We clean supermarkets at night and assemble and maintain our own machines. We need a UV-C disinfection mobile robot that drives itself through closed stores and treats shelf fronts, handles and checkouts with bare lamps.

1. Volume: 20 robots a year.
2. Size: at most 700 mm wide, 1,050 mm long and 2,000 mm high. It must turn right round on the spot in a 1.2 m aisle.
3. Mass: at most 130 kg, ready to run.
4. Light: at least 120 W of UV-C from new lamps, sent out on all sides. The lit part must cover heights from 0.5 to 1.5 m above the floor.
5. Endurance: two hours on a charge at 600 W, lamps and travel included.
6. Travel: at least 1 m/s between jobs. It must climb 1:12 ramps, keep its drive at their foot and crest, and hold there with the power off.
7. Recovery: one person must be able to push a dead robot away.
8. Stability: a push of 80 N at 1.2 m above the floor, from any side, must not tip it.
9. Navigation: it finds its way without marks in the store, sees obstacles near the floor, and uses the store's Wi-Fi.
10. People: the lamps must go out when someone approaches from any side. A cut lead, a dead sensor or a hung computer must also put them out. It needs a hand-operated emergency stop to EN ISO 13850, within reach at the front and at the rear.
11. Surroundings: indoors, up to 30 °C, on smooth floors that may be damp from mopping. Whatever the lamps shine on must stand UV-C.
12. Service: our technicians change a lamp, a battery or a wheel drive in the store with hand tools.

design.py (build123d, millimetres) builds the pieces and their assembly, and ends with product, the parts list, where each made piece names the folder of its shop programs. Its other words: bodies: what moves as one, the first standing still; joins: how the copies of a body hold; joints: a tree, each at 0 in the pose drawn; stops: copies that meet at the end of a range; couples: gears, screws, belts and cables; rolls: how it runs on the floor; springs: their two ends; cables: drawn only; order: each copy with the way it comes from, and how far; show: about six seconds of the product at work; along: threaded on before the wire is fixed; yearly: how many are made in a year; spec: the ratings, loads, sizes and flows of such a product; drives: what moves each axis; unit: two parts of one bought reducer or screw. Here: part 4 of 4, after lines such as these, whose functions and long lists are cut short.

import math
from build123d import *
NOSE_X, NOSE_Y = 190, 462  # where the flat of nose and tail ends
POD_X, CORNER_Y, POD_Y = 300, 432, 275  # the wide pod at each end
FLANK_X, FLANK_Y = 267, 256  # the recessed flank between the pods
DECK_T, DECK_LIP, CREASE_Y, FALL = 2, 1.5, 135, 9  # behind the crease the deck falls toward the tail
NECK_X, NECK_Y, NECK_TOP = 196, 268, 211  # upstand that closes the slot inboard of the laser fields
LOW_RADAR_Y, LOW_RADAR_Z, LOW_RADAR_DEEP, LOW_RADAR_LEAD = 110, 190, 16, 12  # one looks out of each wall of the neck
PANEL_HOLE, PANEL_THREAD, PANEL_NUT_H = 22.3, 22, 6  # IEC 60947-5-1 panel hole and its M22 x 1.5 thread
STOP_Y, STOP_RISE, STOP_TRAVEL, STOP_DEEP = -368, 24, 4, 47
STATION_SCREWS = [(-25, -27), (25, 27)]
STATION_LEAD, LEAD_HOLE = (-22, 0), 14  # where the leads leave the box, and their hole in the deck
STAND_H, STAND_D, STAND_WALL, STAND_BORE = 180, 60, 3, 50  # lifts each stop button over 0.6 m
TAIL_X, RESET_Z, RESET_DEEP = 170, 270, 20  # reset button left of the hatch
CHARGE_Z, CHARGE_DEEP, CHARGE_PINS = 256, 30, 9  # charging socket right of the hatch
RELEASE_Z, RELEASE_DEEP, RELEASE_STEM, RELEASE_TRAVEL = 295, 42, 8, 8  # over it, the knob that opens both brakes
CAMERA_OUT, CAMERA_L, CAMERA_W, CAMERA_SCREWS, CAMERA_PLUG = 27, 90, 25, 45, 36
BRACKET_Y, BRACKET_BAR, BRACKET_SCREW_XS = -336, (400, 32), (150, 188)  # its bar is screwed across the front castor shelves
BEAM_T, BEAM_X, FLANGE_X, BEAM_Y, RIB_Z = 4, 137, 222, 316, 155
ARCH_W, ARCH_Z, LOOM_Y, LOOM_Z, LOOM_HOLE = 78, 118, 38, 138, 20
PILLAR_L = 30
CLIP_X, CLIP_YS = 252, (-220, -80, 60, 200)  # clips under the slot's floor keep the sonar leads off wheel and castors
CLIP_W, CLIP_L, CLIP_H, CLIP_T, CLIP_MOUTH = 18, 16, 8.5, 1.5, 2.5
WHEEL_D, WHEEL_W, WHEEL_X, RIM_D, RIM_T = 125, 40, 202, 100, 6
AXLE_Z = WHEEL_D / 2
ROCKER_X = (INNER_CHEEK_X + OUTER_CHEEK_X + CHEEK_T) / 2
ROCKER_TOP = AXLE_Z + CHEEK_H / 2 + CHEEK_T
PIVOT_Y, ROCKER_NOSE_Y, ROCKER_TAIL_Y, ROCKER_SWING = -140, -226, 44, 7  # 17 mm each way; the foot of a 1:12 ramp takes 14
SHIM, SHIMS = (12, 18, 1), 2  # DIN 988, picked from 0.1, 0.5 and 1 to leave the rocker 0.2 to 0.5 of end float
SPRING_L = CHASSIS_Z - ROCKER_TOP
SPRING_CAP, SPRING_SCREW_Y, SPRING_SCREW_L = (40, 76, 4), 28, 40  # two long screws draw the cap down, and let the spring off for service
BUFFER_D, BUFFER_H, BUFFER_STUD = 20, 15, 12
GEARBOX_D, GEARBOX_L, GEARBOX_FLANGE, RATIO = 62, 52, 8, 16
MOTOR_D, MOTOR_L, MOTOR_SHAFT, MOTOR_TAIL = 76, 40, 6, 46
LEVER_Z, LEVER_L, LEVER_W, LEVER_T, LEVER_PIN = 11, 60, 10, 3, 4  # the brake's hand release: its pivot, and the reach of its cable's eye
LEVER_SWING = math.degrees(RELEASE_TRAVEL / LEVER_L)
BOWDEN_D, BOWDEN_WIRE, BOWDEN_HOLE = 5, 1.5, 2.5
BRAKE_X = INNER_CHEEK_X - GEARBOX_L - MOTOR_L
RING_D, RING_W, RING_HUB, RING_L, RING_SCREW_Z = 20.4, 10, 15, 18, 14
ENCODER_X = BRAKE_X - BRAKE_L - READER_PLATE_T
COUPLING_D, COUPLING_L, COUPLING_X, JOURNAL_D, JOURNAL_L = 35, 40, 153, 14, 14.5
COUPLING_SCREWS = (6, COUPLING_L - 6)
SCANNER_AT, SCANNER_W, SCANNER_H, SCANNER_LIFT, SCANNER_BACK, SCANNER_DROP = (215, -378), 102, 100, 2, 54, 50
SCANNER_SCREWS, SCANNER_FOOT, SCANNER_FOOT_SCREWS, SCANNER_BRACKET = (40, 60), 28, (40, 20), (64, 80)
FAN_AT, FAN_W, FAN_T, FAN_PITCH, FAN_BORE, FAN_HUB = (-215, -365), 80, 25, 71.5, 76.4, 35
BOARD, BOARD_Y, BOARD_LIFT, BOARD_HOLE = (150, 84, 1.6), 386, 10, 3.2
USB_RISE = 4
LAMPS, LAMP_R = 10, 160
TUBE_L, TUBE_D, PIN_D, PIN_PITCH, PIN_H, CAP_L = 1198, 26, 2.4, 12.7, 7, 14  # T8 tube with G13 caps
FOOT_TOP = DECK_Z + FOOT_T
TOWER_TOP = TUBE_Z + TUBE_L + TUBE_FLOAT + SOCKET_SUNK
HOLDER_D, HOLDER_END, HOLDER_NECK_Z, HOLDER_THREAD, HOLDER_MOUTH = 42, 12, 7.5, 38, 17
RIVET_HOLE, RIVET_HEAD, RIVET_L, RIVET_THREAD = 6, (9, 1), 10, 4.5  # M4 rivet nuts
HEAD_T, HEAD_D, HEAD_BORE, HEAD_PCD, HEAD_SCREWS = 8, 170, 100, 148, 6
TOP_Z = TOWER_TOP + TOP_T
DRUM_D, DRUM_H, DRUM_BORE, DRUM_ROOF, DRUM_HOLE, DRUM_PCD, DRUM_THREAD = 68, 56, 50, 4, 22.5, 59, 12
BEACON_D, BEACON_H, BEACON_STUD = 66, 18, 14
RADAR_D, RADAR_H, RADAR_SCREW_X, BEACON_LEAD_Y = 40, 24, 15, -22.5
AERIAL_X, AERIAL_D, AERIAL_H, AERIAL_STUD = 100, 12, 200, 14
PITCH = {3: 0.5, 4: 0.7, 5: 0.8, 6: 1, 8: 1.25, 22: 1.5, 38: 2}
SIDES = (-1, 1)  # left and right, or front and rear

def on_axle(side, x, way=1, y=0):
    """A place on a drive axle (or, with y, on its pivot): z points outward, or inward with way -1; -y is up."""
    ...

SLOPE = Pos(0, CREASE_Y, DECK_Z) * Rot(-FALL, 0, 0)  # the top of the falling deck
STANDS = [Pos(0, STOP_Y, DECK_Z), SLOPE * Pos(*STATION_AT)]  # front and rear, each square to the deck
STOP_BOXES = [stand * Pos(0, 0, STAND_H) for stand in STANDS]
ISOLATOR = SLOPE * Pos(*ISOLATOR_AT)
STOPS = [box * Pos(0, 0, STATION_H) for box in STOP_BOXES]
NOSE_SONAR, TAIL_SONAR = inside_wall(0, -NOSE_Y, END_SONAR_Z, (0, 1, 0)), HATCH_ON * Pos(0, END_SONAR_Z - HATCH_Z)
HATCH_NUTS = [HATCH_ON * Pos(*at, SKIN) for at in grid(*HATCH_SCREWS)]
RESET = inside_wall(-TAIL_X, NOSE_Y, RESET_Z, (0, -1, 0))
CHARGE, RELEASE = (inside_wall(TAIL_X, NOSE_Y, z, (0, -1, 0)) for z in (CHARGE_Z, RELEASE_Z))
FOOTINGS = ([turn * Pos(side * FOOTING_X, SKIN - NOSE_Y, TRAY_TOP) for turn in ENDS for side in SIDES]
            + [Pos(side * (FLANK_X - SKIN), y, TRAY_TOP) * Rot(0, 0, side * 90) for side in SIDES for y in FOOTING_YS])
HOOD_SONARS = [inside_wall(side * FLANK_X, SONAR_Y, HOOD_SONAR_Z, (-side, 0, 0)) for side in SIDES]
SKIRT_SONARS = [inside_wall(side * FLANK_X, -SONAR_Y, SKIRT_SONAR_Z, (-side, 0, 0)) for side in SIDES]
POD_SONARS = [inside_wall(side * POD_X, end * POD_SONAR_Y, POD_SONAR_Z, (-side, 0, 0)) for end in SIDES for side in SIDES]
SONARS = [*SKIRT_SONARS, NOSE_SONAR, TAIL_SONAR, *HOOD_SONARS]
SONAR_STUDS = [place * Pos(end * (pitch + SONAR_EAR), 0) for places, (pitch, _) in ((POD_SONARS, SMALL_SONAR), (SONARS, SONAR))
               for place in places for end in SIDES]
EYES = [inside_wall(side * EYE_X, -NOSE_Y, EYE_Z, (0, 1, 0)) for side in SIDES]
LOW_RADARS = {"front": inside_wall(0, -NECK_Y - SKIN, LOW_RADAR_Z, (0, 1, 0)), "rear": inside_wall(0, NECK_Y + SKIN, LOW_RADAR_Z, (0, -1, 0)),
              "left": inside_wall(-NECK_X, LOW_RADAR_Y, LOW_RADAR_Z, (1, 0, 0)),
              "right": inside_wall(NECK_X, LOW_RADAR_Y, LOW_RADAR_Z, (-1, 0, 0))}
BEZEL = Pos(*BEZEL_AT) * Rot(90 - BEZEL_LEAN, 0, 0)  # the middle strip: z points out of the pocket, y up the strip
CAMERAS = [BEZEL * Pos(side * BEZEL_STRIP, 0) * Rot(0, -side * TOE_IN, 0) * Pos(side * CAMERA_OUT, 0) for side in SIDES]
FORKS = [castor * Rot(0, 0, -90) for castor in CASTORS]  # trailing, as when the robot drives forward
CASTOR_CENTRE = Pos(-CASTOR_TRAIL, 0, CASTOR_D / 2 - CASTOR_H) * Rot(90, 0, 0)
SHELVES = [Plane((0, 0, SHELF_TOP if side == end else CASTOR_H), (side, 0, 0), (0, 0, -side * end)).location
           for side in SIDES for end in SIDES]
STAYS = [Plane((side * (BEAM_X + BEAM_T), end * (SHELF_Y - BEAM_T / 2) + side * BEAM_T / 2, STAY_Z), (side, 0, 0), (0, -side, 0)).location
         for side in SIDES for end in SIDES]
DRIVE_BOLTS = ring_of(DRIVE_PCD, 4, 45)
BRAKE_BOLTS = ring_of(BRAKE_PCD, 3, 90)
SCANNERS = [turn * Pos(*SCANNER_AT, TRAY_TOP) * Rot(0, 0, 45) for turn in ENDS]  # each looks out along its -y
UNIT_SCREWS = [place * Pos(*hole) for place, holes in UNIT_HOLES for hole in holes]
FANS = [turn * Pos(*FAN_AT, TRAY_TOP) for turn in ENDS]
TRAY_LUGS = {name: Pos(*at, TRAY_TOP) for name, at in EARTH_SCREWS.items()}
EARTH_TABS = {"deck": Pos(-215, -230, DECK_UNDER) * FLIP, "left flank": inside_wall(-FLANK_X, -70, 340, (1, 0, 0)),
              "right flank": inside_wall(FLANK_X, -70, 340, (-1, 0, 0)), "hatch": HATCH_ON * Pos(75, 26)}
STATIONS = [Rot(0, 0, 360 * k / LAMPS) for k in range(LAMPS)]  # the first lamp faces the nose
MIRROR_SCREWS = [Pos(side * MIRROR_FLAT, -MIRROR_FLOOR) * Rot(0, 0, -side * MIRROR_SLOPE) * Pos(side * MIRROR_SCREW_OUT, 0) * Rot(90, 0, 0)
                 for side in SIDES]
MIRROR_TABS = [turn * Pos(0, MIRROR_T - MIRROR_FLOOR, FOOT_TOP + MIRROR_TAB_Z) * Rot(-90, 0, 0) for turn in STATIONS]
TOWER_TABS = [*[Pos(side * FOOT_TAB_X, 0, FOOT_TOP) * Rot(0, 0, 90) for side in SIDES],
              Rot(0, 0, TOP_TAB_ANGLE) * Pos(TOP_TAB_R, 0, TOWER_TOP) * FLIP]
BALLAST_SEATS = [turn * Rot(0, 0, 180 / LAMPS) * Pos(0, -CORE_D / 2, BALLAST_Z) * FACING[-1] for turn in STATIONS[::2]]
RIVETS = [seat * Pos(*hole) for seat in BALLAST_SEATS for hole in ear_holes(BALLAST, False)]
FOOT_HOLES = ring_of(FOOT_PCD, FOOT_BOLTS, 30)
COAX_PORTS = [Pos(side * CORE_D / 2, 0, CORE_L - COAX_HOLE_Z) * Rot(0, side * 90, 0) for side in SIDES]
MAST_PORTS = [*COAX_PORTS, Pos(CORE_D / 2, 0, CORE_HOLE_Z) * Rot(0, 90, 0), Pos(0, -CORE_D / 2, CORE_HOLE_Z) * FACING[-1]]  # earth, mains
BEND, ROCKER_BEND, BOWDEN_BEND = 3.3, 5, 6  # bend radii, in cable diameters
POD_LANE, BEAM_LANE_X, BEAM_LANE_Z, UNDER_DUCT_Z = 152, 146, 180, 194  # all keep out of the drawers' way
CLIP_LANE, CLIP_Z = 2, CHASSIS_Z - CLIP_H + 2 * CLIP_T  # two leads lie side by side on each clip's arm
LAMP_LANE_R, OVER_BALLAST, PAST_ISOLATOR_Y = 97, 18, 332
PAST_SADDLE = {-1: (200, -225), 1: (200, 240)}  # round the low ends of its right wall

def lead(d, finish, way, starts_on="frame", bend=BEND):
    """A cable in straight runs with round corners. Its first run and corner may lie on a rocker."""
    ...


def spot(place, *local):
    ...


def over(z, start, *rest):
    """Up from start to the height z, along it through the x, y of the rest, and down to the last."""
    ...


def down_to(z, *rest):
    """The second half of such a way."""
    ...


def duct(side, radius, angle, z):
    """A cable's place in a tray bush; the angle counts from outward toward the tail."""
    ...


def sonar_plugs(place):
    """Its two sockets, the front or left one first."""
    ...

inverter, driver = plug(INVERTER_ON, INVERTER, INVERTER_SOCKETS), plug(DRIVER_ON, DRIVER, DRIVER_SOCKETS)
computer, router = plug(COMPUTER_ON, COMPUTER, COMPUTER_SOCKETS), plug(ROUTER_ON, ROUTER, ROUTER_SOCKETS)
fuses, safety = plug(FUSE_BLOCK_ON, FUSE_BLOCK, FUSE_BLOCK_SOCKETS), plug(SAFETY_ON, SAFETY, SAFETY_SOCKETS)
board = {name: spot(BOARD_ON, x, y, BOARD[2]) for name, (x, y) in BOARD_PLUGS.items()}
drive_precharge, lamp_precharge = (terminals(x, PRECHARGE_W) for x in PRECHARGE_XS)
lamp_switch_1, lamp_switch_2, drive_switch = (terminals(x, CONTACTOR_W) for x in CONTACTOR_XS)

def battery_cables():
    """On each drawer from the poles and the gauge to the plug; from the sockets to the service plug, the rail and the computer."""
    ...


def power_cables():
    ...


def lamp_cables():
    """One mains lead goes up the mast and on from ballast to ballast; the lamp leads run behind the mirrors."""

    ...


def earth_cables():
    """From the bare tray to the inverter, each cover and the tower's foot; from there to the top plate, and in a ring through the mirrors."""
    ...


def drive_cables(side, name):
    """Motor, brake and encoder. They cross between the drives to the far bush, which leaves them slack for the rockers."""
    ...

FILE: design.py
def release_cables(side, name):
    """A Bowden cable from the brake's lever to the knob. The two cross between the drives, which leaves them slack for the rockers."""
    eye, tongue, clear = (spot(on_axle(side, BRAKE_X, -1), 0, -LEVER_L, z) for z in (LEVER_Z, BRAKE_X - ENCODER_X, BRAKE_X - 10))
    lane = duct(-side, 14.5, 180 - 70 * side, UNDER_DUCT_Z)
    run, back, stem = (spot(RELEASE, side * BOWDEN_D / 2, 0, z) for z in (RELEASE_DEEP + 80, RELEASE_DEEP, 3 * RELEASE_TRAVEL))
    way = [tongue, clear, (-side * 50, side * 22, tongue.Z + 8), lane, (*lane[:2], run.Z + 8), (60 - 40 * side, 60, run.Z + 8),
           (110 - 4 * side, 240, run.Z + 8), run, back]
    sheath = lead(BOWDEN_D, "black plastic", way, f"{name} rocker", BOWDEN_BEND)
    first, last = sheath["through"][0], sheath["through"][-1]
    return [sheath, {"d": BOWDEN_WIRE, "finish": "stainless steel",
                     "through": [[f"{name} release", list(eye), first[2]], *sheath["through"], ["release", list(stem), last[2]]]}]


def sensor_cables(side, name):
    k = (side + 1) // 2
    camera, x, riser = spot(CAMERAS[k], 0, CAMERA_PLUG, -28), side * BEAM_LANE_X, -(NECK_Y + FLANK_Y) / 2
    usb = [spot(CAMERAS[k], 0, CAMERA_PLUG, 0), camera, (side * 80, BRACKET_Y - 32, camera.Z), (side * 110, BRACKET_Y - 28, POD_LANE - 2),
           (x, BRACKET_Y, POD_LANE - 2), (x, riser, POD_LANE - 2), (x, riser, BEAM_LANE_Z), (x, -40, BEAM_LANE_Z),
           duct(side, 11, 310, BEAM_LANE_Z), *down_to(308 + 2 * side, duct(side, 11, 310, 0), (25, 40), computer[f"{name} camera"])]
    end = ("front", "rear")[k]
    across, along = (spot(LOW_RADARS[wall], PANEL_THREAD / 2 * way, 0, LOW_RADAR_LEAD) for wall, way in ((end, 1), (name, side)))
    radars = {end: [across, (x, across.Y, LOW_RADAR_Z), (x, side * 24, LOW_RADAR_Z), duct(side, 14.5, 60 * side, LOW_RADAR_Z)],
              name: [along, (along.X, 10, LOW_RADAR_Z), duct(side, 14, 28, LOW_RADAR_Z)]}
    front, flank, rear = sonar_plugs(POD_SONARS[k]), sonar_plugs(SKIRT_SONARS[k]), sonar_plugs(POD_SONARS[2 + k])
    inner, outer = side * (CLIP_X - CLIP_LANE), side * (CLIP_X + CLIP_LANE)
    bus = [*over(304, board[f"{name} sonars"], (45, 330), (45, 30), duct(side, 11.5, 0, 170)), (side * (BEAM_X - 30), LOOM_Y, LOOM_Z),
           (side * ROCKER_X, LOOM_Y, LOOM_Z), (inner, LOOM_Y, CLIP_Z), (inner, FLANK_Y, CLIP_Z),
           *down_to(POD_LANE - 4, (inner, POD_Y + 15), rear[0])]
    eye = spot(EYES[k], 0, 0, 20)
    coax = spot(Pos(0, 0, FOOT_TOP) * COAX_PORTS[k])
    return [lead(4, "black plastic", usb), lead(3, "grey plastic", bus),
            lead(3, "grey plastic", over(CLIP_Z, rear[1], (outer, FLANK_Y + 8), (outer, CLIP_YS[1] - CLIP_L), flank[1])),
            lead(3, "grey plastic", over(CLIP_Z, flank[0], (outer, CLIP_YS[0] + CLIP_L), (outer, -FLANK_Y - 8), front[1])),
            lead(3, "grey plastic", [eye, eye + Vector(0, 110, 0),
                                     *down_to(324 + 2 * side, (eye.X, -290), PAST_SADDLE[-1], safety[f"{name} eye"])]),
            *[lead(3, "grey plastic", way + down_to(317 + 2 * side, way[-1], safety[f"{wall} radar"])) for wall, way in radars.items()],
            lead(3, "black plastic", [(side * AERIAL_X, 0, TOP_Z - AERIAL_STUD), (side * AERIAL_X, 0, coax.Z), (side * 11, 0, coax.Z),
                                      *down_to(318 - 3 * side, (side * 11, 0), router[f"{name} aerial"])])]


def control_cables():
    front_stop, rear_stop = [[[spot(box, -9.85, y, z), spot(box, STATION_LEAD[0], y, z), spot(box, STATION_LEAD[0], y, -20),
                               spot(box, 0, y, 20 - STAND_H), spot(box, 0, y, -30 - STAND_H)] for z, y in ((16, -1.6), (24, 1.6))]
                             for box in STOP_BOXES]  # from the contacts down through the stand
    nose, tail, left, right = (sonar_plugs(place) for place in (NOSE_SONAR, TAIL_SONAR, *HOOD_SONARS))
    fans = [spot(place, FAN_W / 2, 0, FAN_T / 2) for place in FANS]
    usb = board["usb"] + Vector(0, 0, USB_RISE)  # the socket of the microcontroller module
    switches = {"lamp contactor 1": lamp_switch_1, "lamp contactor 2": lamp_switch_2, "drive contactor": drive_switch,
                "drive precharge": drive_precharge, "lamp precharge": lamp_precharge}
    release = [spot(RELEASE, 0, -7, RELEASE_DEEP + reach) for reach in (0, 60)]
    ways = [[*over(315, safety["front stop"], PAST_SADDLE[-1], front_stop[1][-1])[:-1], *front_stop[1][-2::-1]],
            [*front_stop[0][:-1], *over(319, front_stop[0][-1], (-20, -100), (-20, 30))[1:-1], *rear_stop[0][::-1]],
            [*over(rear_stop[1][-1].Z, safety["rear stop"], PAST_SADDLE[1])[:-1], *rear_stop[1][::-1]],
            *[over(293 + 3 * k, switch[-1][2], safety[name]) for k, (name, switch) in enumerate(switches.items())],
            over(306, safety["board"], PAST_SADDLE[1], (36, PAST_ISOLATOR_Y), board["safety"]), over(290, safety["driver"], driver["safety"]),
            [*release, *down_to(release[0].Z, PAST_SADDLE[1], safety["release"])],
            over(286, driver["bus"], board["driver"]), [*over(292, computer["usb"], usb + Vector(30, 0, 0)), usb],
            over(300, router["network"], (125, 10), computer["router"]),
            over(285, board["hood sonars"], tail[0]), over(296, tail[1], (110, 400), (FLANGE_X, POD_Y + 30), right[1]),
            over(303, right[0], (125, 20), (118, -POD_Y), nose[1]), over(296, nose[0], (-FLANGE_X, -POD_Y - 30), left[0]),
            [(0, 3, TOP_Z), *down_to(326, (0, 3), safety["top radar"])]]
    cables = [lead(3, "grey plastic", way) for way in ways]
    beacon, reset = TOP_Z + DRUM_H - BEACON_STUD, spot(RESET, 0, 0, RESET_DEEP)
    pairs = [[fans[0], fans[0] + Vector(40, 0, 0), *down_to(304, fans[0] + Vector(40, 0, 0), (-135, 200), board["fan 1"])],
             [fans[1], fans[1] - Vector(30, 0, 0), *down_to(278, fans[1] - Vector(30, 0, 0), board["fan 2"])],
             [(0, 0, beacon), (0, 0, beacon - 8), (0, BEACON_LEAD_Y, beacon - 8), (0, BEACON_LEAD_Y, TOWER_TOP - 20), (0, 10, TOWER_TOP - 120),
              *down_to(331, (0, 10), safety["beacon"])],
             [reset, reset - Vector(0, 10, 0), *down_to(292, (-100, reset.Y - 14), (130, 340), PAST_SADDLE[1], safety["reset"])]]
    for way, across in zip(pairs, ((0, 1, 0), (0, 1, 0), (1, 0, 0), (1, 0, 0))):  # a red and a black wire side by side
        for shift, finish in ((-1.25, "red plastic"), (1.25, "black plastic")):
            cables.append(lead(1.4, finish, [Vector(point) + Vector(across) * shift for point in way]))
    for place, name, end in zip(SCANNERS, ("front", "rear"), SIDES):
        for side, rest in zip(SIDES, ([PAST_SADDLE[end], safety[f"{name} scanner"]], [computer[f"{name} scanner"]])):
            start, clear = (spot(place, side * 8, SCANNER_BACK + reach, SCANNER_H - 12) for reach in (0, 90))
            cables.append(lead(5, "yellow plastic", [start, *down_to(start.Z, clear, *[(35, 250 + 4 * side)] * (name == "rear"), *rest)]))
    return cables


# ======== Bodies, joins and order of assembly

ABOVE, BELOW = (0, 0, 1), (0, 0, -1)
DRIVES = ((-1, "left"), (1, "right"))
CORNERS = ("front left", "front right", "rear left", "rear right")
ROCKER_PIECES = {"Rocker cheek": 2, "Rocker web": 1, "Pivot sleeve": 1, "Pivot bush": 2, "Stop seat": 2, "Seat screw": 3, "Gearbox case": 1,
                 "Motor stator": 1, "Gearbox screw": 4, "Brake body": 1, "Brake armature": 1, "Reader plate": 1, "Brake screw": 3,
                 "Encoder reader": 1, "Reader screw": 2, "Bearing housing": 1, "Housing bolt": 4, "Spring pilot": 1,
                 "Bearing outer ring": 2, "Bore circlip": 1, "Drive cap": 1, "Drive cap screw": 2}
WHEEL_PIECES = {"Axle": 1, "Bearing inner ring": 2, "Axle circlip": 1, "Coupling key": 1, "Hub key": 1, "Axle spacer": 1, "Wheel hub": 1,
                "Tread": 1, "Wheel washer": 1, "Wheel screw": 1, "Coupling": 1, "Coupling set screw": 2, "Gearbox output": 1}
ROTOR_PIECES = {"Motor rotor": 1, "Brake disc": 1, "Encoder ring": 1, "Ring set screw": 1}
POD_WALLS, HOOD_FLANKS = ["Hood nose-1", "Hood tail-1"], ["Hood flank-1", "Hood flank-2"]
SONAR_WALLS = ["Front skirt-1"] * 2 + ["Rear skirt-1"] * 2 + ["Left skirt-1", "Right skirt-1", "Hood nose-1", "Hatch-1"] + HOOD_FLANKS
RAIL_MODULES = ["Main fuse-1", "Distribution block-1", "Distribution block-2", "Contactor-1", "Contactor-2", "Contactor-3",
                "Precharge relay-1", "Precharge relay-2", "Converter-1"]


def copies(name, count=1, batch=0):
    """The names in one batch of a piece's copies."""
    return [f"{name}-{batch * count + k + 1}" for k in range(count)]


def of_side(pieces, side):
    return [copy for name, count in pieces.items() for copy in copies(name, count, (side + 1) // 2)]


def z_of(place, way=1):
    return [way * round(v, 6) for v in Plane(place).z_dir]


def put(names, way=None, travel=None):
    step = {"put": [names] if isinstance(names, str) else names}
    return step if way is None else {**step, "from": way, "travel": travel}


def built(name, steps, way, travel):
    """Built aside, then brought in as one."""
    return [{"group": name, "steps": steps}, put(f"@{name}", way, travel)]


def stud_steps(numbers):
    return [put(copies("Sonar stud", 2, n), z_of(SONAR_STUDS[2 * n]), 15) for n in numbers]


def sonar_steps(numbers):
    names = copies("Pod sonar", len(POD_SONARS)) + copies("Sonar", len(SONARS))
    return [step for n in numbers for step in (put(names[n], z_of(SONAR_STUDS[2 * n]), 20),
                                               put(copies("Sonar nut", 2, n), z_of(SONAR_STUDS[2 * n]), 15))]


def drive_steps(side, name):
    n, out, inward = (side + 1) // 2, (side, 0, 0), (-side, 0, 0)

    def mine(*names, count=1):
        return [copy for piece in names for copy in copies(piece, count, n)]

    cheeks, bushes = (mine(piece, count=2) for piece in ("Rocker cheek", "Pivot bush"))
    first, second = zip(mine("Bearing inner ring", count=2), mine("Bearing outer ring", count=2))
    along_key = (0, -side, 0)
    shaft = [put(mine("Axle")), put(list(first), inward, 35), put(list(second), out, 40), put(mine("Axle circlip"), inward, 20),
             put(mine("Coupling key"), along_key, 10)]
    cartridge = [put(mine("Bearing housing")), *built(f"{name} axle", shaft, out, 60), put(mine("Bore circlip"), out, 30)]
    wheel = [put(mine("Wheel hub")), put(mine("Tread"), inward, 50)]
    pin = [put(mine("Pivot pin")), put(mine("Pin keeper"), ABOVE, 20)]
    unit = [put(cheeks[0]), put(mine("Pivot sleeve"), out, 20), put(cheeks[1], out, 20), put(mine("Rocker web"), ABOVE, 20),
            put(bushes[0], inward, 20), put(bushes[1], out, 20),
            put(mine("Stop seat", count=2) + mine("Spring pilot"), ABOVE, 20), put(mine("Seat screw", count=3), BELOW, 90),
            put(mine("Gearbox case", "Gearbox output", "Motor stator", "Motor rotor"), inward, 40),
            {"put": mine("Gearbox screw", count=4), "path": [(side * 13, 0, 0), (0, 0, -80)]},
            put(mine("Brake body", "Brake armature", "Brake disc", "Brake lever"), inward, 60), put(mine("Reader plate"), inward, 30),
            put(mine("Brake screw", count=3), inward, 50),
            put(mine("Encoder ring"), inward, 30), put(mine("Ring set screw"), ABOVE, 20), put(mine("Encoder reader"), inward, 30),
            put(mine("Reader screw", count=2), inward, 30), put(mine("Drive cap"), inward, 60), put(mine("Drive cap screw", count=2), inward, 40),
            put(mine("Coupling"), out, 60), *built(f"{name} bearings", cartridge, out, 40), put(mine("Housing bolt", count=4), out, 60),
            put(mine("Coupling set screw", count=2), BELOW, 40),
            put(mine("Axle spacer"), out, 30), put(mine("Hub key"), along_key, 40),
            *built(f"{name} wheel", wheel, out, 50),
            put(mine("Wheel washer"), out, 10), put(mine("Wheel screw"), out, 25)]
    return [*built(f"{name} drive", unit, BELOW, 150), *[put(shim, BELOW, 40) for shim in mine("Pivot shim", count=SHIMS)],
            *built(f"{name} pin", pin, out, 100), put(mine("Keeper screw", count=2), out, 20),
            put(mine("Wheel spring"), ABOVE, 70), put(mine("Spring cap"), ABOVE, 40), put(mine("Spring screw", count=2), ABOVE, 50)]


def drawer_steps(k, end):
    out, inward = (0, end, 0), (0, -end, 0)
    screws = copies("Strap screw", 4, k)
    strap = [put(copies("Battery strap", 1, k)), put(copies("Battery pad", 1, k), BELOW, 120), put(copies("Battery plug", 1, k), inward, 20),
             put(copies("Plug screw", 2, k), inward, 30)]
    drawer = [put(copies("Battery pan", 1, k)), put(copies("Battery", 1, k), ABOVE, 100), *built(f"strap {k + 1}", strap, ABOVE, 120),
              put(screws[:2], out, 50), put(screws[2:], inward, 20)]
    return [put(copies("Battery socket", 1, k), out, 40), put(copies("Socket screw", 2, k), out, 20),
            *built(f"drawer {k + 1}", drawer, out, 400), put(copies("Drawer screw", 4, k), out, 20)]


def radar_steps(wall):
    k = list(LOW_RADARS).index(wall)
    return [put(f"Low radar-{k + 1}", z_of(LOW_RADARS[wall], -1), 30), put(f"Panel nut-{k + 10}", z_of(LOW_RADARS[wall]), 30)]


def base_steps():
    bezel = [put("Camera bezel-1")]
    for k, camera in enumerate(CAMERAS):
        bezel += [put(copies("Camera case", 1, k) + copies("Camera glass", 1, k), z_of(BEZEL), 70),
                  put(copies("Camera screw", 2, k), z_of(camera, -1), 15)]
    cameras = [put("Camera bracket-1"), *built("bezel", bezel, (0, -1, 0), 60), put(copies("Bezel screw", 2), z_of(BEZEL), 90)]
    flanks = [built(f"{name} cover", [put(SONAR_WALLS[n]), *stud_steps([n]), *sonar_steps([n]), *radar_steps(name),
                                      put(copies("Cable clip", len(CLIP_YS), (side + 1) // 2), BELOW, 20)], (side, 0, 0), 130)
              for n, (side, name) in enumerate(DRIVES, 4)]
    front = [put("Front skirt-1"), put("Front ledge-1", ABOVE, 20), *stud_steps((0, 1)), *sonar_steps((0, 1)), *radar_steps("front")]
    rear = [put("Rear skirt-1"), put("Rear ledge-1", ABOVE, 20), *stud_steps((2, 3)), *sonar_steps((2, 3)), *radar_steps("rear")]
    return [put("Side beam-1"), put(copies("Cross member", 2), (1, 0, 0), 20), put("Side beam-2", (1, 0, 0), 20),
            put(copies("Castor shelf", 4), BELOW, 110), put(copies("Pivot hanger", 2), BELOW, 30), put(copies("Skirt stay", 4), BELOW, 110),
            put(copies("Spring nut", 4), BELOW, 20),
            *[put([f"Castor {part}-{k + 1}" for part in ("plate", "fork", "wheel")], BELOW, 20) for k in range(4)],
            put(copies("Castor screw", 16), BELOW, 130), put(copies("Castor nut", 16), ABOVE, 30),
            put(copies("Bump buffer", 2) + copies("Droop buffer", 2), BELOW, 150), put(copies("Buffer nut", 4), ABOVE, 20),
            put("Beam bush-1", (-1, 0, 0), 90), put("Beam bush-2", (1, 0, 0), 90),
            *[step for side, name in DRIVES for step in drive_steps(side, name)],
            *[step for k, end in enumerate(SIDES) for step in drawer_steps(k, end)],
            *built("cameras", cameras, ABOVE, 120), put(copies("Bar screw", 4), ABOVE, 20), put(copies("Ledge standoff", 8), ABOVE, 40),
            put(copies("Post", 4), ABOVE, 90), put(copies("Post screw", 4), BELOW, 130),
            *built("front cover", front, (0, -1, 0), 230), *built("rear cover", rear, (0, 1, 0), 200), *flanks[0], *flanks[1],
            put(copies("Ledge screw", 8) + copies("Skirt screw", 8), ABOVE, 60)]

def tray_steps():
    scanners = []
    for k, place in enumerate(SCANNERS):
        back = z_of(place * Rot(-90, 0, 0))
        steps = [put(copies("Scanner case", 1, k) + copies("Scanner window", 1, k)), put(copies("Scanner bracket", 1, k), back, 20),
                 put(copies("Scanner screw", 2, k), back, 35)]
        scanners += built(f"scanner {k + 1}", steps, ABOVE, 60)
    tray = [put("Tray-1"), put(copies("Tray bush", 2), ABOVE, 20),
            put(["Inverter-1", "Motor driver-1", "Computer-1", "Router-1", "Fuse block-1", "Safety relay-1", "Rail-1"]
                + copies("Earth lug", len(TRAY_LUGS)), ABOVE, 20),
            put(copies("Unit screw", len(UNIT_SCREWS)) + copies("Rail screw", 3) + copies("Earth screw", len(TRAY_LUGS)), ABOVE, 90),
            *[put(module, ABOVE, 90) for module in RAIL_MODULES],
            *[put(copies("Fan frame", 1, k) + copies("Fan rotor", 1, k), ABOVE, 30) for k in range(2)],
            put(copies("Fan screw", 8), ABOVE, 40),
            put(copies("Board standoff", 6), ABOVE, 20), put("Control board-1", ABOVE, 20), put(copies("Board screw", 6), ABOVE, 20),
            *scanners, put(copies("Bracket screw", 4), ABOVE, 110)]
    return [*built("tray", tray, ABOVE, 70), *built("saddle", [put("Saddle-1"), put("Nut plate-1", BELOW, 160)], ABOVE, 120),
            put(copies("Post screw", 4, 1), ABOVE, 160)]


def stand_steps(k, name):
    """A stop button in its box on its stand, built aside and set on the deck."""
    up, down, n = z_of(STANDS[k]), z_of(STANDS[k], -1), k + 1
    lid = [put(f"Station lid-{n}"), put([f"Stop body-{n}", f"Stop head-{n}"], up, 30), put(f"Panel nut-{n + 3}", down, 30),
           put(f"Stop contacts-{n}", down, 20)]
    screws = [{"put": [screw], "path": [tuple(20 * v for v in down), (math.copysign(60, x), 0, 0)]}  # in between foot and head
              for screw, (x, _) in zip(copies("Station screw", 2, k), STATION_SCREWS)]
    stand = [put(f"Stand tube-{n}"), put(f"Stand foot-{n}", down, 20), put(f"Stand head-{n}", up, 20), put(f"Station base-{n}", up, 10),
             *screws, *built(f"{name} stop", lid, up, 40)]
    return [put(f"Deck bush-{n}", down, 20), *built(f"{name} stand", stand, up, 20), put(copies("Stand screw", 4, k), down, 20)]


def hood_steps():
    up, down = z_of(SLOPE), z_of(SLOPE, -1)
    hood = [put("Deck-1"), put(POD_WALLS, BELOW, 20), put(copies("Deck rib", 2) + ["Earth tab-1"], BELOW, 20),
            put(copies("Hood bracket", 4), BELOW, 60), *stud_steps([6]), put(copies("Hatch nut", 4), (0, -1, 0), 10), *sonar_steps([6]),
            put(["Reset button-1", "Charge socket-1"], (0, 1, 0), 40), put(["Release body-1", "Release knob-1"], (0, 1, 0), 50),
            put(["Panel nut-1", "Panel nut-8", "Panel nut-9"], (0, -1, 0), 50),
            put("Deck grommet-1", ABOVE, 20), put(copies("Motion sensor", 2), (0, -1, 0), 30),
            put(["Panel nut-2", "Panel nut-3"], (0, 1, 0), 30),
            *stand_steps(0, "front"), *stand_steps(1, "rear"),
            put("Isolator body-1", down, 20), put("Panel nut-6", up, 20), put("Isolator knob-1", up, 30)]
    return [*built("hood", hood, ABOVE, 170), put(copies("Hood screw", 4), BELOW, 20)]


def closing_steps():
    """The covers that open for service go on last, when all is wired and tested."""
    steps = []
    for k, (side, name) in enumerate(DRIVES):
        flank = [put(HOOD_FLANKS[k]), put(copies("Hood bracket", 2, 2 + k) + [f"Earth tab-{2 + k}"], (-side, 0, 0), 20),
                 *stud_steps([8 + k]), *sonar_steps([8 + k])]
        steps += built(f"{name} flank", flank, (side, 0, 0), 80)
    hatch = [put("Hatch-1"), put("Earth tab-4", (0, -1, 0), 20), *stud_steps([7]), *sonar_steps([7])]
    return [*steps, put(copies("Hood screw", 4, 1), BELOW, 20), *built("hatch", hatch, (0, 1, 0), 30),
            put(copies("Hatch screw", 4), (0, 1, 0), 20)]


def tower_steps():
    """The tower is built, wired and tested on the bench, then set on the deck by its studs."""
    count = 2 * LAMPS
    mast = [put("Tower foot-1"), put("Core tube-1", ABOVE, 20), put("Head flange-1", ABOVE, 20), put(copies("Tower tab", 2), ABOVE, 20),
            *[put(f"Mast bush-{k + 1}", z_of(port), 40) for k, port in enumerate(MAST_PORTS)]]
    ballasts = [put(copies(name, many, k), z_of(seat), 40) for k, seat in enumerate(BALLAST_SEATS)
                for name, many in (("Ballast nut", 2), ("Ballast", 1), ("Ballast screw", 2))]
    bolts = [{"put": [f"Tower screw-{k + 1}"], "path": [(0, 0, 40), (2 * x, 2 * y, 0)]} for k, (x, y) in enumerate(FOOT_HOLES)]

    def segment(k, outer):
        return [put(f"Ring segment-{k}"), put(f"Segment insert-{k}", outer, 25)]

    lower = [built(f"lower segment {k}", [*segment(k, BELOW), put(f"Lamp holder-{k}", BELOW, 40), put(f"Holder screw-{k}", BELOW, 20)],
                   ABOVE, 90) for k in range(1, LAMPS + 1)]
    upper = [built(f"upper segment {k}", segment(k, ABOVE), BELOW, 90) for k in range(LAMPS + 1, count + 1)]
    drum = [put("Beacon drum-1"), put("Beacon-1", ABOVE, 20), put("Panel nut-7", BELOW, 80)]
    crown = [put("Top plate-1"), put("Tower tab-3", BELOW, 20), put("Presence radar-1", ABOVE, 10), put(copies("Radar screw", 2), BELOW, 20),
             *built("beacon", drum, ABOVE, 40), put(copies("Drum screw", 3), BELOW, 20),
             put(copies("Aerial", 2), ABOVE, 20), put(copies("Aerial nut", 2), BELOW, 20), *sum(upper, []),
             put(copies("Segment screw", count, 1), BELOW, 90)]
    lamps = [built(f"lamp {k}", [put(f"UV-C lamp-{k}"), put(f"Holder collar-{k + LAMPS}", ABOVE, 40),
                                 put(f"Holder seal-{k + LAMPS}", ABOVE, 40), put(f"Lamp holder-{k + LAMPS}", ABOVE, 40)],
                   ABOVE, TUBE_L + 40) for k in range(1, LAMPS + 1)]
    mirrors = [built(f"mirror {k}", [put(f"Mirror-{k}"), put(f"Mirror tab-{k}", z_of(tab), 20)], ABOVE, 90)
               for k, tab in enumerate(MIRROR_TABS, 1)]
    mirror_screws = [put([f"Mirror screw-{2 * k + wing + 1}", f"Mirror screw-{2 * (k + LAMPS) + 2 - wing}"], z_of(turn * place), 12)
                     for k, turn in enumerate(STATIONS) for wing, place in enumerate(MIRROR_SCREWS)]
    tower = [*mast, *bolts, *ballasts, *sum(lower, []), put(copies("Segment screw", count), ABOVE, 90),
             *sum(mirrors, []), *built("crown", crown, ABOVE, 100), put(copies("Top screw", HEAD_SCREWS), ABOVE, 20),
             *mirror_screws, put(copies("Holder seal", LAMPS), ABOVE, 30), put(copies("Holder collar", LAMPS), ABOVE, 30), *sum(lamps, []),
             put(copies("Holder screw", LAMPS, 1), ABOVE, 20)]
    nuts = [{"put": [f"Tower nut-{k + 1}"], "path": [(0, 0, -45), (math.copysign(FLANK_X + 20, x), 0, 0)]} for k, (x, _) in enumerate(FOOT_HOLES)]
    return [*built("tower", tower, ABOVE, 50), *nuts]


def joins():
    welds = [(f"Side beam-{i}", f"Cross member-{j}") for i in (1, 2) for j in (1, 2)]
    welds += [(f"Pivot hanger-{k}", f"Side beam-{k}") for k in (1, 2)]
    welds += [(f"Rocker cheek-{k + 1}", f"{piece}-{k // 2 + 1}") for k in range(4) for piece in ("Rocker web", "Pivot sleeve")]
    welds += [("Front skirt-1", "Front ledge-1"), ("Rear skirt-1", "Rear ledge-1"),
              ("Nut plate-1", "Saddle-1"), ("Core tube-1", "Tower foot-1"), ("Core tube-1", "Head flange-1")]
    welds += [(f"Stand tube-{k}", f"Stand {end}-{k}") for k in (1, 2) for end in ("foot", "head")]
    welds += [(f"{piece}-{k + 1}", f"Side beam-{k // 2 + 1}") for k in range(len(STAYS)) for piece in ("Skirt stay", "Castor shelf")]
    welds += zip(copies("Skirt stay", len(STAYS)), copies("Castor shelf", len(SHELVES)))
    welds += [("Deck-1", piece) for piece in POD_WALLS + copies("Deck rib", 2)]  # TIG; the walls' seams are ground flush
    welds += [((POD_WALLS + HOOD_FLANKS)[k // 2], f"Hood bracket-{k + 1}") for k in range(len(FOOTINGS))]
    # Studs and tabs are shot on to the bare metal by capacitor discharge, and masked for the coat.
    welds += [(SONAR_WALLS[k // 2], f"Sonar stud-{k + 1}") for k in range(len(SONAR_STUDS))]
    welds += zip(["Deck-1", *HOOD_FLANKS, "Hatch-1"], copies("Earth tab", len(EARTH_TABS)))
    welds += zip(copies("Mirror", LAMPS), copies("Mirror tab", LAMPS))
    welds += zip(["Tower foot-1", "Tower foot-1", "Top plate-1"], copies("Tower tab", len(TOWER_TABS)))
    presses = [(f"{piece}-{k + 1}", f"{seat}-{k // 2 + 1}") for k in range(4)
               for piece, seat in (("Pivot bush", "Pivot sleeve"), ("Bearing inner ring", "Axle"))]
    presses += [(f"Segment insert-{k + 1}", f"Ring segment-{k + 1}") for k in range(2 * LAMPS)]  # melted in
    presses += [(nut, "Hood tail-1") for nut in copies("Hatch nut", len(HATCH_NUTS))]
    presses += [(f"Spring nut-{k + 1}", f"Side beam-{k // 2 + 1}") for k in range(4)] + [(f"Tread-{k}", f"Wheel hub-{k}") for k in (1, 2)]
    crimps = [(nut, "Core tube-1") for nut in copies("Ballast nut", len(RIVETS))]
    glued = [(f"Battery pad-{k}", f"Battery strap-{k}") for k in (1, 2)]
    glued += [(clip, skirt) for k, skirt in enumerate(("Left skirt-1", "Right skirt-1")) for clip in copies("Cable clip", len(CLIP_YS), k)]
    snaps = [(module, "Rail-1") for module in RAIL_MODULES] + [(f"Beam bush-{k}", f"Side beam-{k}") for k in (1, 2)]
    snaps += [(f"Tray bush-{k}", "Tray-1") for k in (1, 2)]
    snaps += [(bush, "Core tube-1") for bush in copies("Mast bush", len(MAST_PORTS))] + [(f"Deck bush-{k}", "Deck-1") for k in (1, 2)]
    return [[*pair, how] for pairs, how in ((welds, "weld"), (presses, "press"), (snaps, "snap"), (crimps, "crimp"), (glued, "glue"))
            for pair in pairs]


def hinge(name, on, at, axis, **more):
    return {"name": name, "type": "hinge", "on": on, "moves": name, "at": list(at), "axis": list(axis), **more}


def joints():
    found = []
    for side, name in DRIVES:
        found += [hinge(f"{name} rocker", "frame", (side * ROCKER_X, PIVOT_Y, AXLE_Z), (1, 0, 0), range=[-ROCKER_SWING, ROCKER_SWING]),
                  hinge(f"{name} wheel", f"{name} rocker", (side * (WHEEL_X + WHEEL_W / 2), 0, AXLE_Z), (1, 0, 0)),
                  hinge(f"{name} rotor", f"{name} rocker", (side * BRAKE_X, 0, AXLE_Z), (1, 0, 0)),
                  hinge(f"{name} release", f"{name} rocker", (side * (BRAKE_X - LEVER_Z), 0, AXLE_Z), (0, -side, 0), range=[0, LEVER_SWING])]
    for name, fork in zip(CORNERS, FORKS):
        found += [hinge(f"{name} swivel", "frame", spot(fork), ABOVE),
                  hinge(f"{name} castor", f"{name} swivel", spot(fork * CASTOR_CENTRE), (1, 0, 0))]
    for k, name in enumerate(("front", "rear")):
        found += [hinge(f"{name} fan", "frame", spot(FANS[k]), ABOVE),
                  {"name": f"{name} stop", "type": "slide", "on": "frame", "moves": f"{name} stop",
                   "at": list(spot(STOPS[k], 0, 0, STOP_RISE)), "axis": z_of(STOPS[k], -1),
                   "range": [0, STOP_TRAVEL], "holds_by": [f"Stop head-{k + 1}", f"Stop body-{k + 1}"]}]
    return found + [hinge("isolator", "frame", spot(ISOLATOR), z_of(ISOLATOR), range=[0, 90],
                          holds_by=["Isolator knob-1", "Isolator body-1"]),
                    {"name": "release", "type": "slide", "on": "frame", "moves": "release", "at": list(spot(RELEASE)),
                     "axis": z_of(RELEASE, -1), "range": [0, RELEASE_TRAVEL], "holds_by": ["Release knob-1", "Release body-1"]}]


# ======== Pieces

STEEL, SHEET, FREE_CUTTING, AXLE_STEEL = "mild steel S235", "steel DC01", "free-cutting steel 11SMnPb30", "steel C45"
STAINLESS, ACETAL = "stainless steel 303", "acetal (POM)"
ALLOY, BENDING_ALLOY, PURE_ALUMINIUM = "aluminium 6061-T6", "aluminium 5052-H32", "aluminium 1050-H14"
BLACK = "#202024 paint"  # powder coat
GEARMOTOR = "brushless servo motor 24 V 150 W 3000 rpm with Hall sensors, on a size 60 two-stage planetary gearbox 16:1 with lip seal"
BRAKE = "spring-applied brake 0.5 N m, 24 V, bore 6, 46 x 25, with hand-release lever"
PULL = "twist-lock pull knob for two Bowden cables, 8 mm stroke, with 1 NC contact, M22 panel mount"
DOCK = "blind-mate drawer connector, touch-proof, 2 x 75 A and 4 signal contacts"
ENCODER = "magnetic encoder ring and reader 20, bore 6, 8192 steps"
CASTOR = "swivel castor, top plate 100 x 85, 100 x 32 polyurethane, 150 kg"
FAN = "axial fan 80 x 80 x 25, 24 V, 64 m3/h"
STOP = "emergency stop button 22 mm, 40 mm low head, twist release, 2 NC"
STOP_BOX = "push button enclosure 68 x 68 x 53, one hole, rear entry"
SWITCH = "battery isolator switch 48 V 100 A, M22 panel mount"
CAMERA = "stereo depth camera 90 x 25 x 25, USB-C, 5 V 2 W"
SCANNER = "safety laser scanner 270 degrees, 24 V 6 W"
HOLDER = "sealed G13 lamp holder 250 V 2 A, with sprung contacts, fixing lug with plug, screw collar and seal"


def made(name, material, finish, **more):
    return {name: {"folder": name.lower().replace(" ", "_"), "material": material, "finish": finish, **more}}


def unit(name, bought, material, finish, grams, threads=(), **more):
    return {name: {"bought": bought, "material": material, "finish": finish, "grams": grams,
                   **({"threads": list(threads)} if threads else {}), **more}}


def standard(bought, *names, **more):
    return {name: {"bought": bought, **more} for name in names}


def thread(d, start, end, male=False):
    return {"male": male, "d": d, "pitch": PITCH[d], "from": list(start), "to": list(end)}


def tapped(d, holes, start, end):
    return [thread(d, (*hole, start), (*hole, end)) for hole in holes]


def male(d, start, end):
    return [thread(d, (0, 0, start), (0, 0, end), True)]


# Every screw in a tapped hole of the drive units, the posts and the mast is set with medium threadlocker.
CAP_SCREWS = {"Castor screw": "M8x20", "Post screw": "M8x20", "Tower screw": "M8x35", "Seat screw": "M6x16", "Gearbox screw": "M6x12",
              "Housing bolt": "M6x12", "Fan screw": "M4x30", "Segment screw": "M4x16", "Reader screw": "M3x10", "Drive cap screw": "M3x8"}
BUTTON_SCREWS = {"Wheel screw": "M6x20", "Top screw": "M6x16", "Scanner screw": "M5x10", "Strap screw": "M4x6", "Drum screw": "M4x16",
                 "Holder screw": "M4x12", "Bracket screw": "M4x8", "Station screw": "M4x8", "Unit screw": "M4x6", "Rail screw": "M4x6",
                 "Earth screw": "M4x6", "Radar screw": "M3x10", "Camera screw": "M3x8", "Board screw": "M3x6", "Keeper screw": "M4x6",
                 "Bar screw": "M5x10", "Drawer screw": "M5x8", "Plug screw": "M4x6", "Socket screw": "M4x6", "Ballast screw": "M4x16",
                 "Stand screw": "M5x8"}
CENTRE = [(0, 0)]
PIECES = [
    *[made(name, STEEL, BLACK) for name in ("Side beam", "Castor shelf", "Pivot hanger", "Camera bracket", "Saddle",
                                            "Nut plate", "Skirt stay", "Deck rib", "Hood bracket", "Cross member")],
    *[made(name, SHEET, BLACK) for name in ("Front skirt", "Rear skirt", "Left skirt", "Right skirt", "Front ledge", "Rear ledge", "Deck",
                                            "Hood nose", "Hood tail", "Hood flank", "Hatch")],
    *[made(name, STEEL, "zinc steel") for name in ("Rocker cheek", "Rocker web", "Pivot sleeve", "Wheel washer", "Battery strap",
                                                   "Scanner bracket", "Pin keeper", "Spring cap", "Spring pilot", "Battery pan")],
    *[made(name, ALLOY, BLACK) for name in ("Tower foot", "Core tube", "Head flange", "Top plate", "Stand foot", "Stand tube", "Stand head")],
    *[made(name, ALLOY, "aluminium") for name in ("Bearing housing", "Wheel hub", "Stop seat", "Reader plate")],
    made("Post", FREE_CUTTING, "blackened steel"),
    made("Axle spacer", FREE_CUTTING, "blackened steel"),
    made("Axle", AXLE_STEEL, "blackened steel"),
    made("Pivot pin", STAINLESS, "stainless steel"),
    made("Wheel spring", "spring steel", "blackened steel"),
    made("Battery pad", "foam", "black foam"),
    made("Tray", BENDING_ALLOY, "aluminium"),
    made("Mirror", PURE_ALUMINIUM, "polished aluminium"),
    made("Camera bezel", "PA12", "black plastic"),
    made("Drive cap", "PA12", "black plastic"),
    made("Ring segment", "ASA", "black plastic"),
    made("Beacon drum", ACETAL, "black plastic"),
    made("Control board", "FR4", "green"),
    unit("Tread", "press-on tyre 125 x 40, polyurethane on a steel band, bore 100", "polyurethane on steel", "dark grey rubber", 450),
    unit("Castor plate", CASTOR, "zinc steel", "zinc steel", 295),
    unit("Castor fork", CASTOR, "zinc steel", "zinc steel", 304),
    unit("Castor wheel", CASTOR, "rubber", "dark grey rubber", 198),
    unit("Gearbox case", GEARMOTOR, "steel", "blackened steel", 620, tapped(6, DRIVE_BOLTS, 0, -GEARBOX_FLANGE)),
    unit("Gearbox output", GEARMOTOR, "steel", "steel", 420),
    unit("Motor stator", GEARMOTOR, "steel", "black paint", 720, tapped(3, BRAKE_BOLTS, 0, -9)),
    unit("Motor rotor", GEARMOTOR, "steel", "steel", 230),
    unit("Brake body", BRAKE, STEEL, "zinc steel", 148),
    unit("Brake armature", BRAKE, STEEL, "grey steel", 29),
    unit("Brake lever", BRAKE, STEEL, "zinc steel", 18),
    unit("Release body", PULL, "zinc die casting", "black paint", 70, male(PANEL_THREAD, 0, RELEASE_DEEP)),
    unit("Release knob", PULL, "PA6", "black plastic", 18),
    unit("Brake disc", BRAKE, "steel hub, aluminium disc with linings", "black linings", 13),
    unit("Encoder reader", ENCODER, "zinc die casting", "zinc", 32),
    unit("Encoder ring", ENCODER, STEEL, "blackened steel", 29,
         [thread(3, (0, -RING_HUB / 2, RING_SCREW_Z), (0, -MOTOR_SHAFT / 2, RING_SCREW_Z))]),
    unit("Coupling", "jaw coupling 35 x 40, keyed bores 14, 12 N m, 24 N m peak", "aluminium", "aluminium", 85,
         [thread(5, (0, COUPLING_D / 2, z), (0, JOURNAL_D / 2, z)) for z in COUPLING_SCREWS]),
    unit("Pivot bush", "flanged sintered bush 12 x 18 x 12, flange 24 x 3", "sintered bronze", "bronze", 15),
    unit("Pivot shim", "shim ring 12 x 18 x 1, steel, DIN 988", "steel", "steel", 1.1),
    unit("Ballast nut", "blind rivet nut M4, flat head, sheet 0.5-3, steel", "steel", "zinc steel", 1.4,
         tapped(4, CENTRE, RIVET_THREAD - RIVET_L, -RIVET_L)),
    unit("Axle circlip", "shaft circlip DIN 471 20 x 1.2, groove 19 x 1.3", "spring steel", "blackened steel", 1.3, flexible=True),
    unit("Bore circlip", "bore circlip DIN 472 42 x 1.75, groove 44.5 x 1.85", "spring steel", "blackened steel", 5.4, flexible=True),
    unit("Coupling key", "parallel key DIN6885 A 5 x 5 x 12, steel C45", "steel C45", "steel", 2.1),
    unit("Hub key", "parallel key DIN6885 A 6 x 6 x 14, steel C45", "steel C45", "steel", 3.6),
    unit("Bump buffer", "rubber stop buffer 20 x 15, stud M6 x 12", "rubber", "black rubber", 11, male(6, 0, BUFFER_STUD)),
    unit("Droop buffer", "rubber stop buffer 20 x 15, stud M6 x 12", "rubber", "black rubber", 11, male(6, 0, BUFFER_STUD)),
    unit("Deck grommet", "rubber grommet for a 40 mm hole, 40 x 32, 2 mm panel", "rubber", "black rubber", 7, flexible=True),
    unit("Beam bush", "nylon snap bush for a 20 mm hole, 4 mm panel", "PA6", "black plastic", 1),
    unit("Tray bush", "nylon snap bush for a 40 mm hole, 5 mm panel", "PA6", "black plastic", 2.5),
    unit("Mast bush", "nylon snap bush for a 14 mm hole, 3.5 mm panel", "PA6", "black plastic", 0.6),
    unit("Deck bush", "nylon snap bush for a 14 mm hole, 2 mm panel", "PA6", "black plastic", 0.7),
    unit("Cable clip", "self-adhesive nylon cable clip 18 x 16 x 8.5", "PA6", "black plastic", 1.2),
    unit("Battery", "LiFePO4 battery 12.8 V 72 Ah, 100 A, for series use, with protection board, thermistor, charge gauge on isolated CAN "
         "and pole caps", "ABS", "blue plastic", 9000),
    unit("Battery plug", DOCK, "PBT-GF30 V0", "black plastic", 40),
    unit("Battery socket", DOCK, "PBT-GF30 V0", "black plastic", 45),
    unit("Inverter", "sine inverter 24 V to 230 V 1000 W, with output fuse and earth-leakage trip", "aluminium", "blue paint", 2800),
    unit("Ballast", "twin electronic ballast 230 V, 2 x 36 W T8", "steel", "white paint", 300),
    unit("Motor driver", "two-channel brushless servo driver 24 V, 2 x 10 A, 20 A peak, with logic supply, safe stop 1 and safe torque off",
         "aluminium", "black paint", 450),
    unit("Computer", "fanless navigation computer 24 V 25 W, with inertial sensor and CAN", "aluminium", "aluminium", 900),
    unit("Router", "Wi-Fi router, powered over Ethernet, 4 W", "aluminium", "dark grey paint", 160),
    unit("Rail", "top-hat rail EN 60715 35 x 7.5, 280 long", "steel", "zinc steel", 95),
    unit("Main fuse", "rail fuse holder with 50 A DC fuse", "PA6", "white plastic", 130),
    unit("Fuse block", "covered blade fuse block 32 V, two circuits, with 30 A and 10 A fuses", "PA6", "black plastic", 110),
    unit("Distribution block", "rail distribution block 80 A", "PA6", "grey plastic", 90),
    unit("Contactor", "rail contactor 63 A DC with mirror contact, coil 24 V 2 W", "PA6", "light grey plastic", 250),
    unit("Precharge relay", "rail precharge relay with 10 ohm pulse resistor, coil 24 V", "PA6", "grey plastic", 90),
    unit("Safety relay", "programmable two-channel safety controller 24 V 6 W, with two encoder inputs for speed and direction", "PA6",
         "yellow plastic", 450),
    unit("Converter", "rail DC converter 18-36 V to 24 V 5 A, fused", "PA6", "dark grey plastic", 320),
    unit("Earth lug", "ring terminal M4, 2.5 mm2", "copper", "tin", 1.5),
    unit("Earth tab", "double weld tab 6.3 x 0.8 for thin sheet, steel", STEEL, "copper plated steel", 1.1),
    *[unit(name, "double weld tab 6.3 x 0.8 for thin sheet, aluminium", BENDING_ALLOY, "aluminium", 0.4) for name in ("Mirror tab", "Tower tab")],
    unit("Fan frame", FAN, "PBT-GF30", "black plastic", 44),
    unit("Fan rotor", FAN, "PBT-GF30", "dark grey plastic", 30),
    unit("Scanner case", SCANNER, "aluminium", "black paint", 1050,
         [thread(5, (side * SCANNER_SCREWS[0] / 2, SCANNER_BACK, SCANNER_SCREWS[1]),
                 (side * SCANNER_SCREWS[0] / 2, SCANNER_BACK - 9, SCANNER_SCREWS[1])) for side in SIDES]),
    unit("Scanner window", SCANNER, "PC", "black plastic", 150),
    unit("Camera case", CAMERA, "aluminium", "aluminium", 66, tapped(3, [(0, end * CAMERA_SCREWS / 2) for end in SIDES], 0, 4)),
    unit("Camera glass", CAMERA, "glass", "black plastic", 6),
    unit("Sonar", "ultrasonic ranger, three 16 mm transducers, 5 V bus", "ABS", "black plastic", 32),
    unit("Pod sonar", "ultrasonic ranger, three 12 mm transducers, 5 V bus", "ABS", "black plastic", 22),
    unit("Sonar stud", "wide-flange weld stud M3 x 10 for thin sheet, flange 10", STEEL, "copper plated steel", 1, male(3, 2, 10)),
    unit("Motion sensor", "passive infrared motion sensor 24 V, 1 NC, M22 panel mount", "PA6", "dark grey plastic", 14,
         male(PANEL_THREAD, 0, 20)),
    unit("Low radar", "FMCW presence radar 120 degrees, 24 V 1 W, two OSSD outputs, M22 panel mount", "PA6", "black plastic", 18,
         male(PANEL_THREAD, 0, LOW_RADAR_DEEP)),
    unit("Reset button", "piezo push button 24 V, 1 NO, M22 panel mount", "aluminium", "blue paint", 18, male(PANEL_THREAD, 0, RESET_DEEP)),
    unit("Charge socket", "keyed touch-proof charging socket 30 A, two poles and pilot, M22 panel mount", "PA6", "black plastic", 30,
         male(PANEL_THREAD, 0, CHARGE_DEEP)),
    unit("Stop body", STOP, "PA6", "black plastic", 14, male(PANEL_THREAD, -0.5, -19)),
    unit("Stop head", STOP, "PA6", "red plastic", 14),
    unit("Stop contacts", STOP, "PA6", "grey plastic", 28),
    unit("Station base", STOP_BOX, "ABS", "black plastic", 45, tapped(4, STATION_SCREWS, 0, 9)),
    unit("Station lid", STOP_BOX, "ABS", "yellow plastic", 35),
    unit("Isolator body", SWITCH, "PA6", "black plastic", 110, male(PANEL_THREAD, -DECK_T, 10)),
    unit("Isolator knob", SWITCH, "PA6", "red plastic", 15),
    unit("Panel nut", "panel nut M22 x 1.5", "PA6", "black plastic", 3, tapped(PANEL_THREAD, CENTRE, 0, PANEL_NUT_H)),
    unit("Ledge standoff", "male-female hexagon standoff M5 x 30 + 8, 8 across flats, brass", "brass", "brass", 13,
         male(5, -1.2, -8) + tapped(5, CENTRE, PILLAR_L, PILLAR_L - 10)),
    unit("Board standoff", "male-female hexagon standoff M3 x 10 + 6, 5.5 across flats, brass", "brass", "brass", 2,
         male(3, -0.75, -6) + tapped(3, CENTRE, BOARD_LIFT, BOARD_LIFT - 6)),
    unit("UV-C lamp", "germicidal tube lamp T8 G13, 1198 long, 36 W, 15 W at 253.7 nm", "glass", "#dcffff plastic", 190),
    unit("Lamp holder", HOLDER, "PBT-GF30 V0", "light grey plastic", 30, male(HOLDER_THREAD, HOLDER_NECK_Z, HOLDER_MOUTH)),
    unit("Holder collar", HOLDER, "PBT-GF30 V0", "light grey plastic", 10,
         tapped(HOLDER_THREAD, CENTRE, HOLDER_NECK_Z + 0.5, HOLDER_MOUTH)),
    unit("Holder seal", HOLDER, "silicone", "white silicone", 1),
    unit("Beacon", "LED warning beacon 24 V 2 W, 66 mm, M22 stud", "PC", "red plastic", 60, male(PANEL_THREAD, 0, -BEACON_STUD)),
    unit("Presence radar", "FMCW presence radar 360 degrees, 24 V 1 W, two OSSD outputs", "ABS", "white plastic", 35,
         tapped(3, [(side * RADAR_SCREW_X, 0) for side in SIDES], 0, 7)),
    unit("Aerial", "Wi-Fi rod aerial 200 long, M6 panel stud", "TPE", "black plastic", 25, male(6, 0, -AERIAL_STUD)),
    standard("BEARING 6004", "Bearing inner ring", "Bearing outer ring"),
    standard("INSERT M4x6", "Segment insert"),
    standard("TAPPING 2.9x9.5", "Mirror screw"),
    standard("ISO4026 M3x4", "Ring set screw"),
    standard("ISO4026 M5x8", "Coupling set screw"),
    standard("ISO10511 M3", "Sonar nut"),
    standard("ISO7040 M6", "Buffer nut", "Aerial nut"),
    standard("ISO7040 M8", "Castor nut", "Tower nut"),
    standard("ISO10642 M3x35", "Brake screw"),
    standard(f"ISO4017 M6x{SPRING_SCREW_L}", "Spring screw"),
    standard("CLINCH M6", "Spring nut"),
    standard("CLINCH M4", "Hatch nut"),
    *[standard(f"ISO4762 {size}", name) for name, size in CAP_SCREWS.items()],
    *[standard(f"ISO7380 {size}", name) for name, size in BUTTON_SCREWS.items()],
    standard("ISO7380 M5x8", "Ledge screw", finish="blackened steel"),
    standard("ISO7380 M4x6", "Skirt screw", "Hatch screw", finish="blackened steel"),
    standard("ISO7380 M4x10", "Hood screw", finish="blackened steel"),
    standard("ISO7380 M5x10", "Bezel screw", finish="zinc steel"),
]

product = {
    "name": "UV-C disinfection mobile robot",
    "yearly": 20,
    "pieces": {name: entry for piece in PIECES for name, entry in piece.items()},
    "bodies": {
        "frame": [],
        **{f"{name} {body}": of_side(pieces, side) for side, name in DRIVES
           for body, pieces in (("rocker", ROCKER_PIECES), ("wheel", WHEEL_PIECES), ("rotor", ROTOR_PIECES))},
        **{f"{name} {body}": [f"{piece}-{k + 1}"] for k, name in enumerate(CORNERS)
           for body, piece in (("swivel", "Castor fork"), ("castor", "Castor wheel"))},
        **{f"{name} {body}": [f"{piece}-{k + 1}"] for k, name in enumerate(("front", "rear"))
           for body, piece in (("fan", "Fan rotor"), ("stop", "Stop head"))},
        **{f"{name} release": [f"Brake lever-{k + 1}"] for k, (_, name) in enumerate(DRIVES)},
        "isolator": ["Isolator knob-1"],
        "release": ["Release knob-1"],
    },
    "joins": joins(),
    "joints": joints(),
    "stops": [{"joint": f"{name} rocker", "at": swing, "between": [f"Stop seat-{2 * k + seat}", f"{buffer}-{k + 1}"]}
              for k, (_, name) in enumerate(DRIVES)
              for swing, seat, buffer in ((ROCKER_SWING, 1, "Bump buffer"), (-ROCKER_SWING, 2, "Droop buffer"))],
    "couples": [{"follows": f"{name} rotor", "drive": f"{name} wheel", "ratio": RATIO,
                 "between": [f"Motor rotor-{k + 1}", f"Gearbox output-{k + 1}"], "unit": True} for k, (_, name) in enumerate(DRIVES)]
    + [{"follows": f"{name} release", "drive": "release", "ratio": LEVER_SWING / RELEASE_TRAVEL, "cable": True} for _, name in DRIVES],
    "springs": [{"copy": f"Wheel spring-{k + 1}", "from": [f"{name} rocker", [side * ROCKER_X, 0, ROCKER_TOP]],
                 "to": ["frame", [side * ROCKER_X, 0, ROCKER_TOP + SPRING_L]]} for k, (side, name) in enumerate(DRIVES)],
    # 0.48 N m x 16 x 0.9 = 6.9 N m at the wheel; 3000 rpm / 16 = 1.2 m/s
    "drives": [{"joint": f"{name} wheel", "by": [f"Motor stator-{k + 1}", f"Motor rotor-{k + 1}"], "rated": 6, "peak": 15, "speed": 1100,
                "brake": True} for k, (_, name) in enumerate(DRIVES)],
    "rolls": {"along": [0, -1, 0], "wheels": [[f"{name} wheel", f"Tread-{k + 1}"] for k, (_, name) in enumerate(DRIVES)]
              + [[f"{name} castor", f"Castor wheel-{k + 1}"] for k, name in enumerate(CORNERS)]},
    # Supply rails:
    #   25.6 V, 50 A: two batteries, each through its drawer's connector, in series by a touch-proof 75 A service plug -> main fuse
    #     -> isolator -> plus block; back by the minus block (10 mm2). The charge socket joins behind the main fuse, through the 30 A fuse
    #     of the fuse block (6 mm2). Each battery's gauge -> its isolated CAN port, as the upper one stands 12.8 V over ground
    #     -> the connector -> the computer, which ends the round at 20 % of charge.
    #   25.6 V, 40 A peak, drives: plus block -> contactor 3 -> motor driver -> each motor (phases and Hall sensors, 20 A peak).
    #   25.6 V, 18 A, lamps: plus block -> contactors 1 and 2 in series -> inverter -> 230 V, 1.8 A, with earth -> one lead up the mast
    #     -> five ballasts -> a two-core lead to each holder. Inverter, covers, mast, top plate and mirrors have earth wires to the tray.
    #   A precharge relay lies across contactor 2 and another across 3: 10 ohms, 2.6 A at most, for 1 s before the contactor closes.
    #   24 V, 5 A, control: plus block -> 10 A fuse -> converter -> computer, driver's logic, safety controller and control board (4 A).
    #     The router lives on the computer's Ethernet, the cameras on its USB.
    # Control board: a switched output for each brake (0.3 A, through a safety contact) and for the fans; the lamp request;
    #   three sonar buses (5 V); a serial line to the driver, USB to the computer. No two plugs of different use fit each other.
    #   The front fan blows in, the rear one out: 110 W warm the air by about 12 K.
    # Safety controller. Inputs: both stop buttons in series on two channels; reset; both scanners; both encoders; five radars (two
    #   OSSDs each) and both motion sensors (NC, on test pulses); the contactors' mirror contacts; the charge pilot; the release knob's
    #   contact; the lamp request. Outputs: three contactors, two precharge relays, both STO channels, the brakes' supply, the beacon.
    #   Drives: it checks the encoders against the driver's Hall count, passes them on, and picks the scanners' fields by speed and
    #     direction. A field or a stop button makes the driver ramp down at 1.5 m/s2; then come STO and the brakes, and after a button
    #     contactor 3 too. The driver's logic stays on, and with it the odometry.
    #   Lamps: lit only while the beacon draws current, the request keeps pulsing, the robot stands or creeps at 0.15 m/s at most, and
    #     every person sensor reports clear. The radars are told the speed; the motion sensors count when it stands. A cut lead, a dead
    #     sensor, a hung board or a stuck transistor puts them out; so does the operator from outside, as the pulses follow his Wi-Fi link.
    #   A charger in the socket, the release knob pulled or a welded contactor locks out both drives and lamps.
    # A grey, white, yellow or black cable holds all the cores of its plug; plugs and the ties at each bush aren't drawn
    "cables": battery_cables() + power_cables() + lamp_cables() + earth_cables() + control_cables()
    + [cable for side, name in DRIVES for cables in (drive_cables, release_cables, sensor_cables) for cable in cables(side, name)],
    # Service: skirts, flanks and hatch come off by themselves; a battery with its drawer (in front, after the camera bracket);
    # a drive unit by its spring cap and keeper; a tube by its upper holder; a ballast behind two mirrors. The tower comes off whole by six
    # nuts and its plugs, through the flanks; then the hood lifts off, for the inverter and the rear scanner.
    "order": base_steps() + tray_steps() + hood_steps() + tower_steps() + closing_steps(),
    "show": [{"move": {"roll": 600, "front fan": 1440, "rear fan": 1440}, "seconds": 1.2},
             {"light": True, "move": {"front fan": 2160, "rear fan": 2160}, "seconds": 0.5},
             {"move": {"roll": 930, "front fan": 5760, "rear fan": 5760}, "seconds": 2.4, "steady": True},
             {"move": {"front stop": STOP_TRAVEL}, "seconds": 0.2}, {"light": False, "seconds": 0.2},
             {"move": {"release": RELEASE_TRAVEL}, "seconds": 0.3}, {"move": {f"{name} swivel": 180 for name in CORNERS}, "seconds": 0.5},
             {"move": {"roll": 600}, "seconds": 0.9}],
    "spec": {"size": [2 * POD_X, 2 * NOSE_Y, TOP_Z + AERIAL_H], "grams": 105000, "volts": 25.6, "watts": 600, "run_hours": 2,
             "loads": [{"on": "Core tube-1", "newtons": 80, "way": [1, 0, 0], "at": [0, 0, 1200]}]},
}
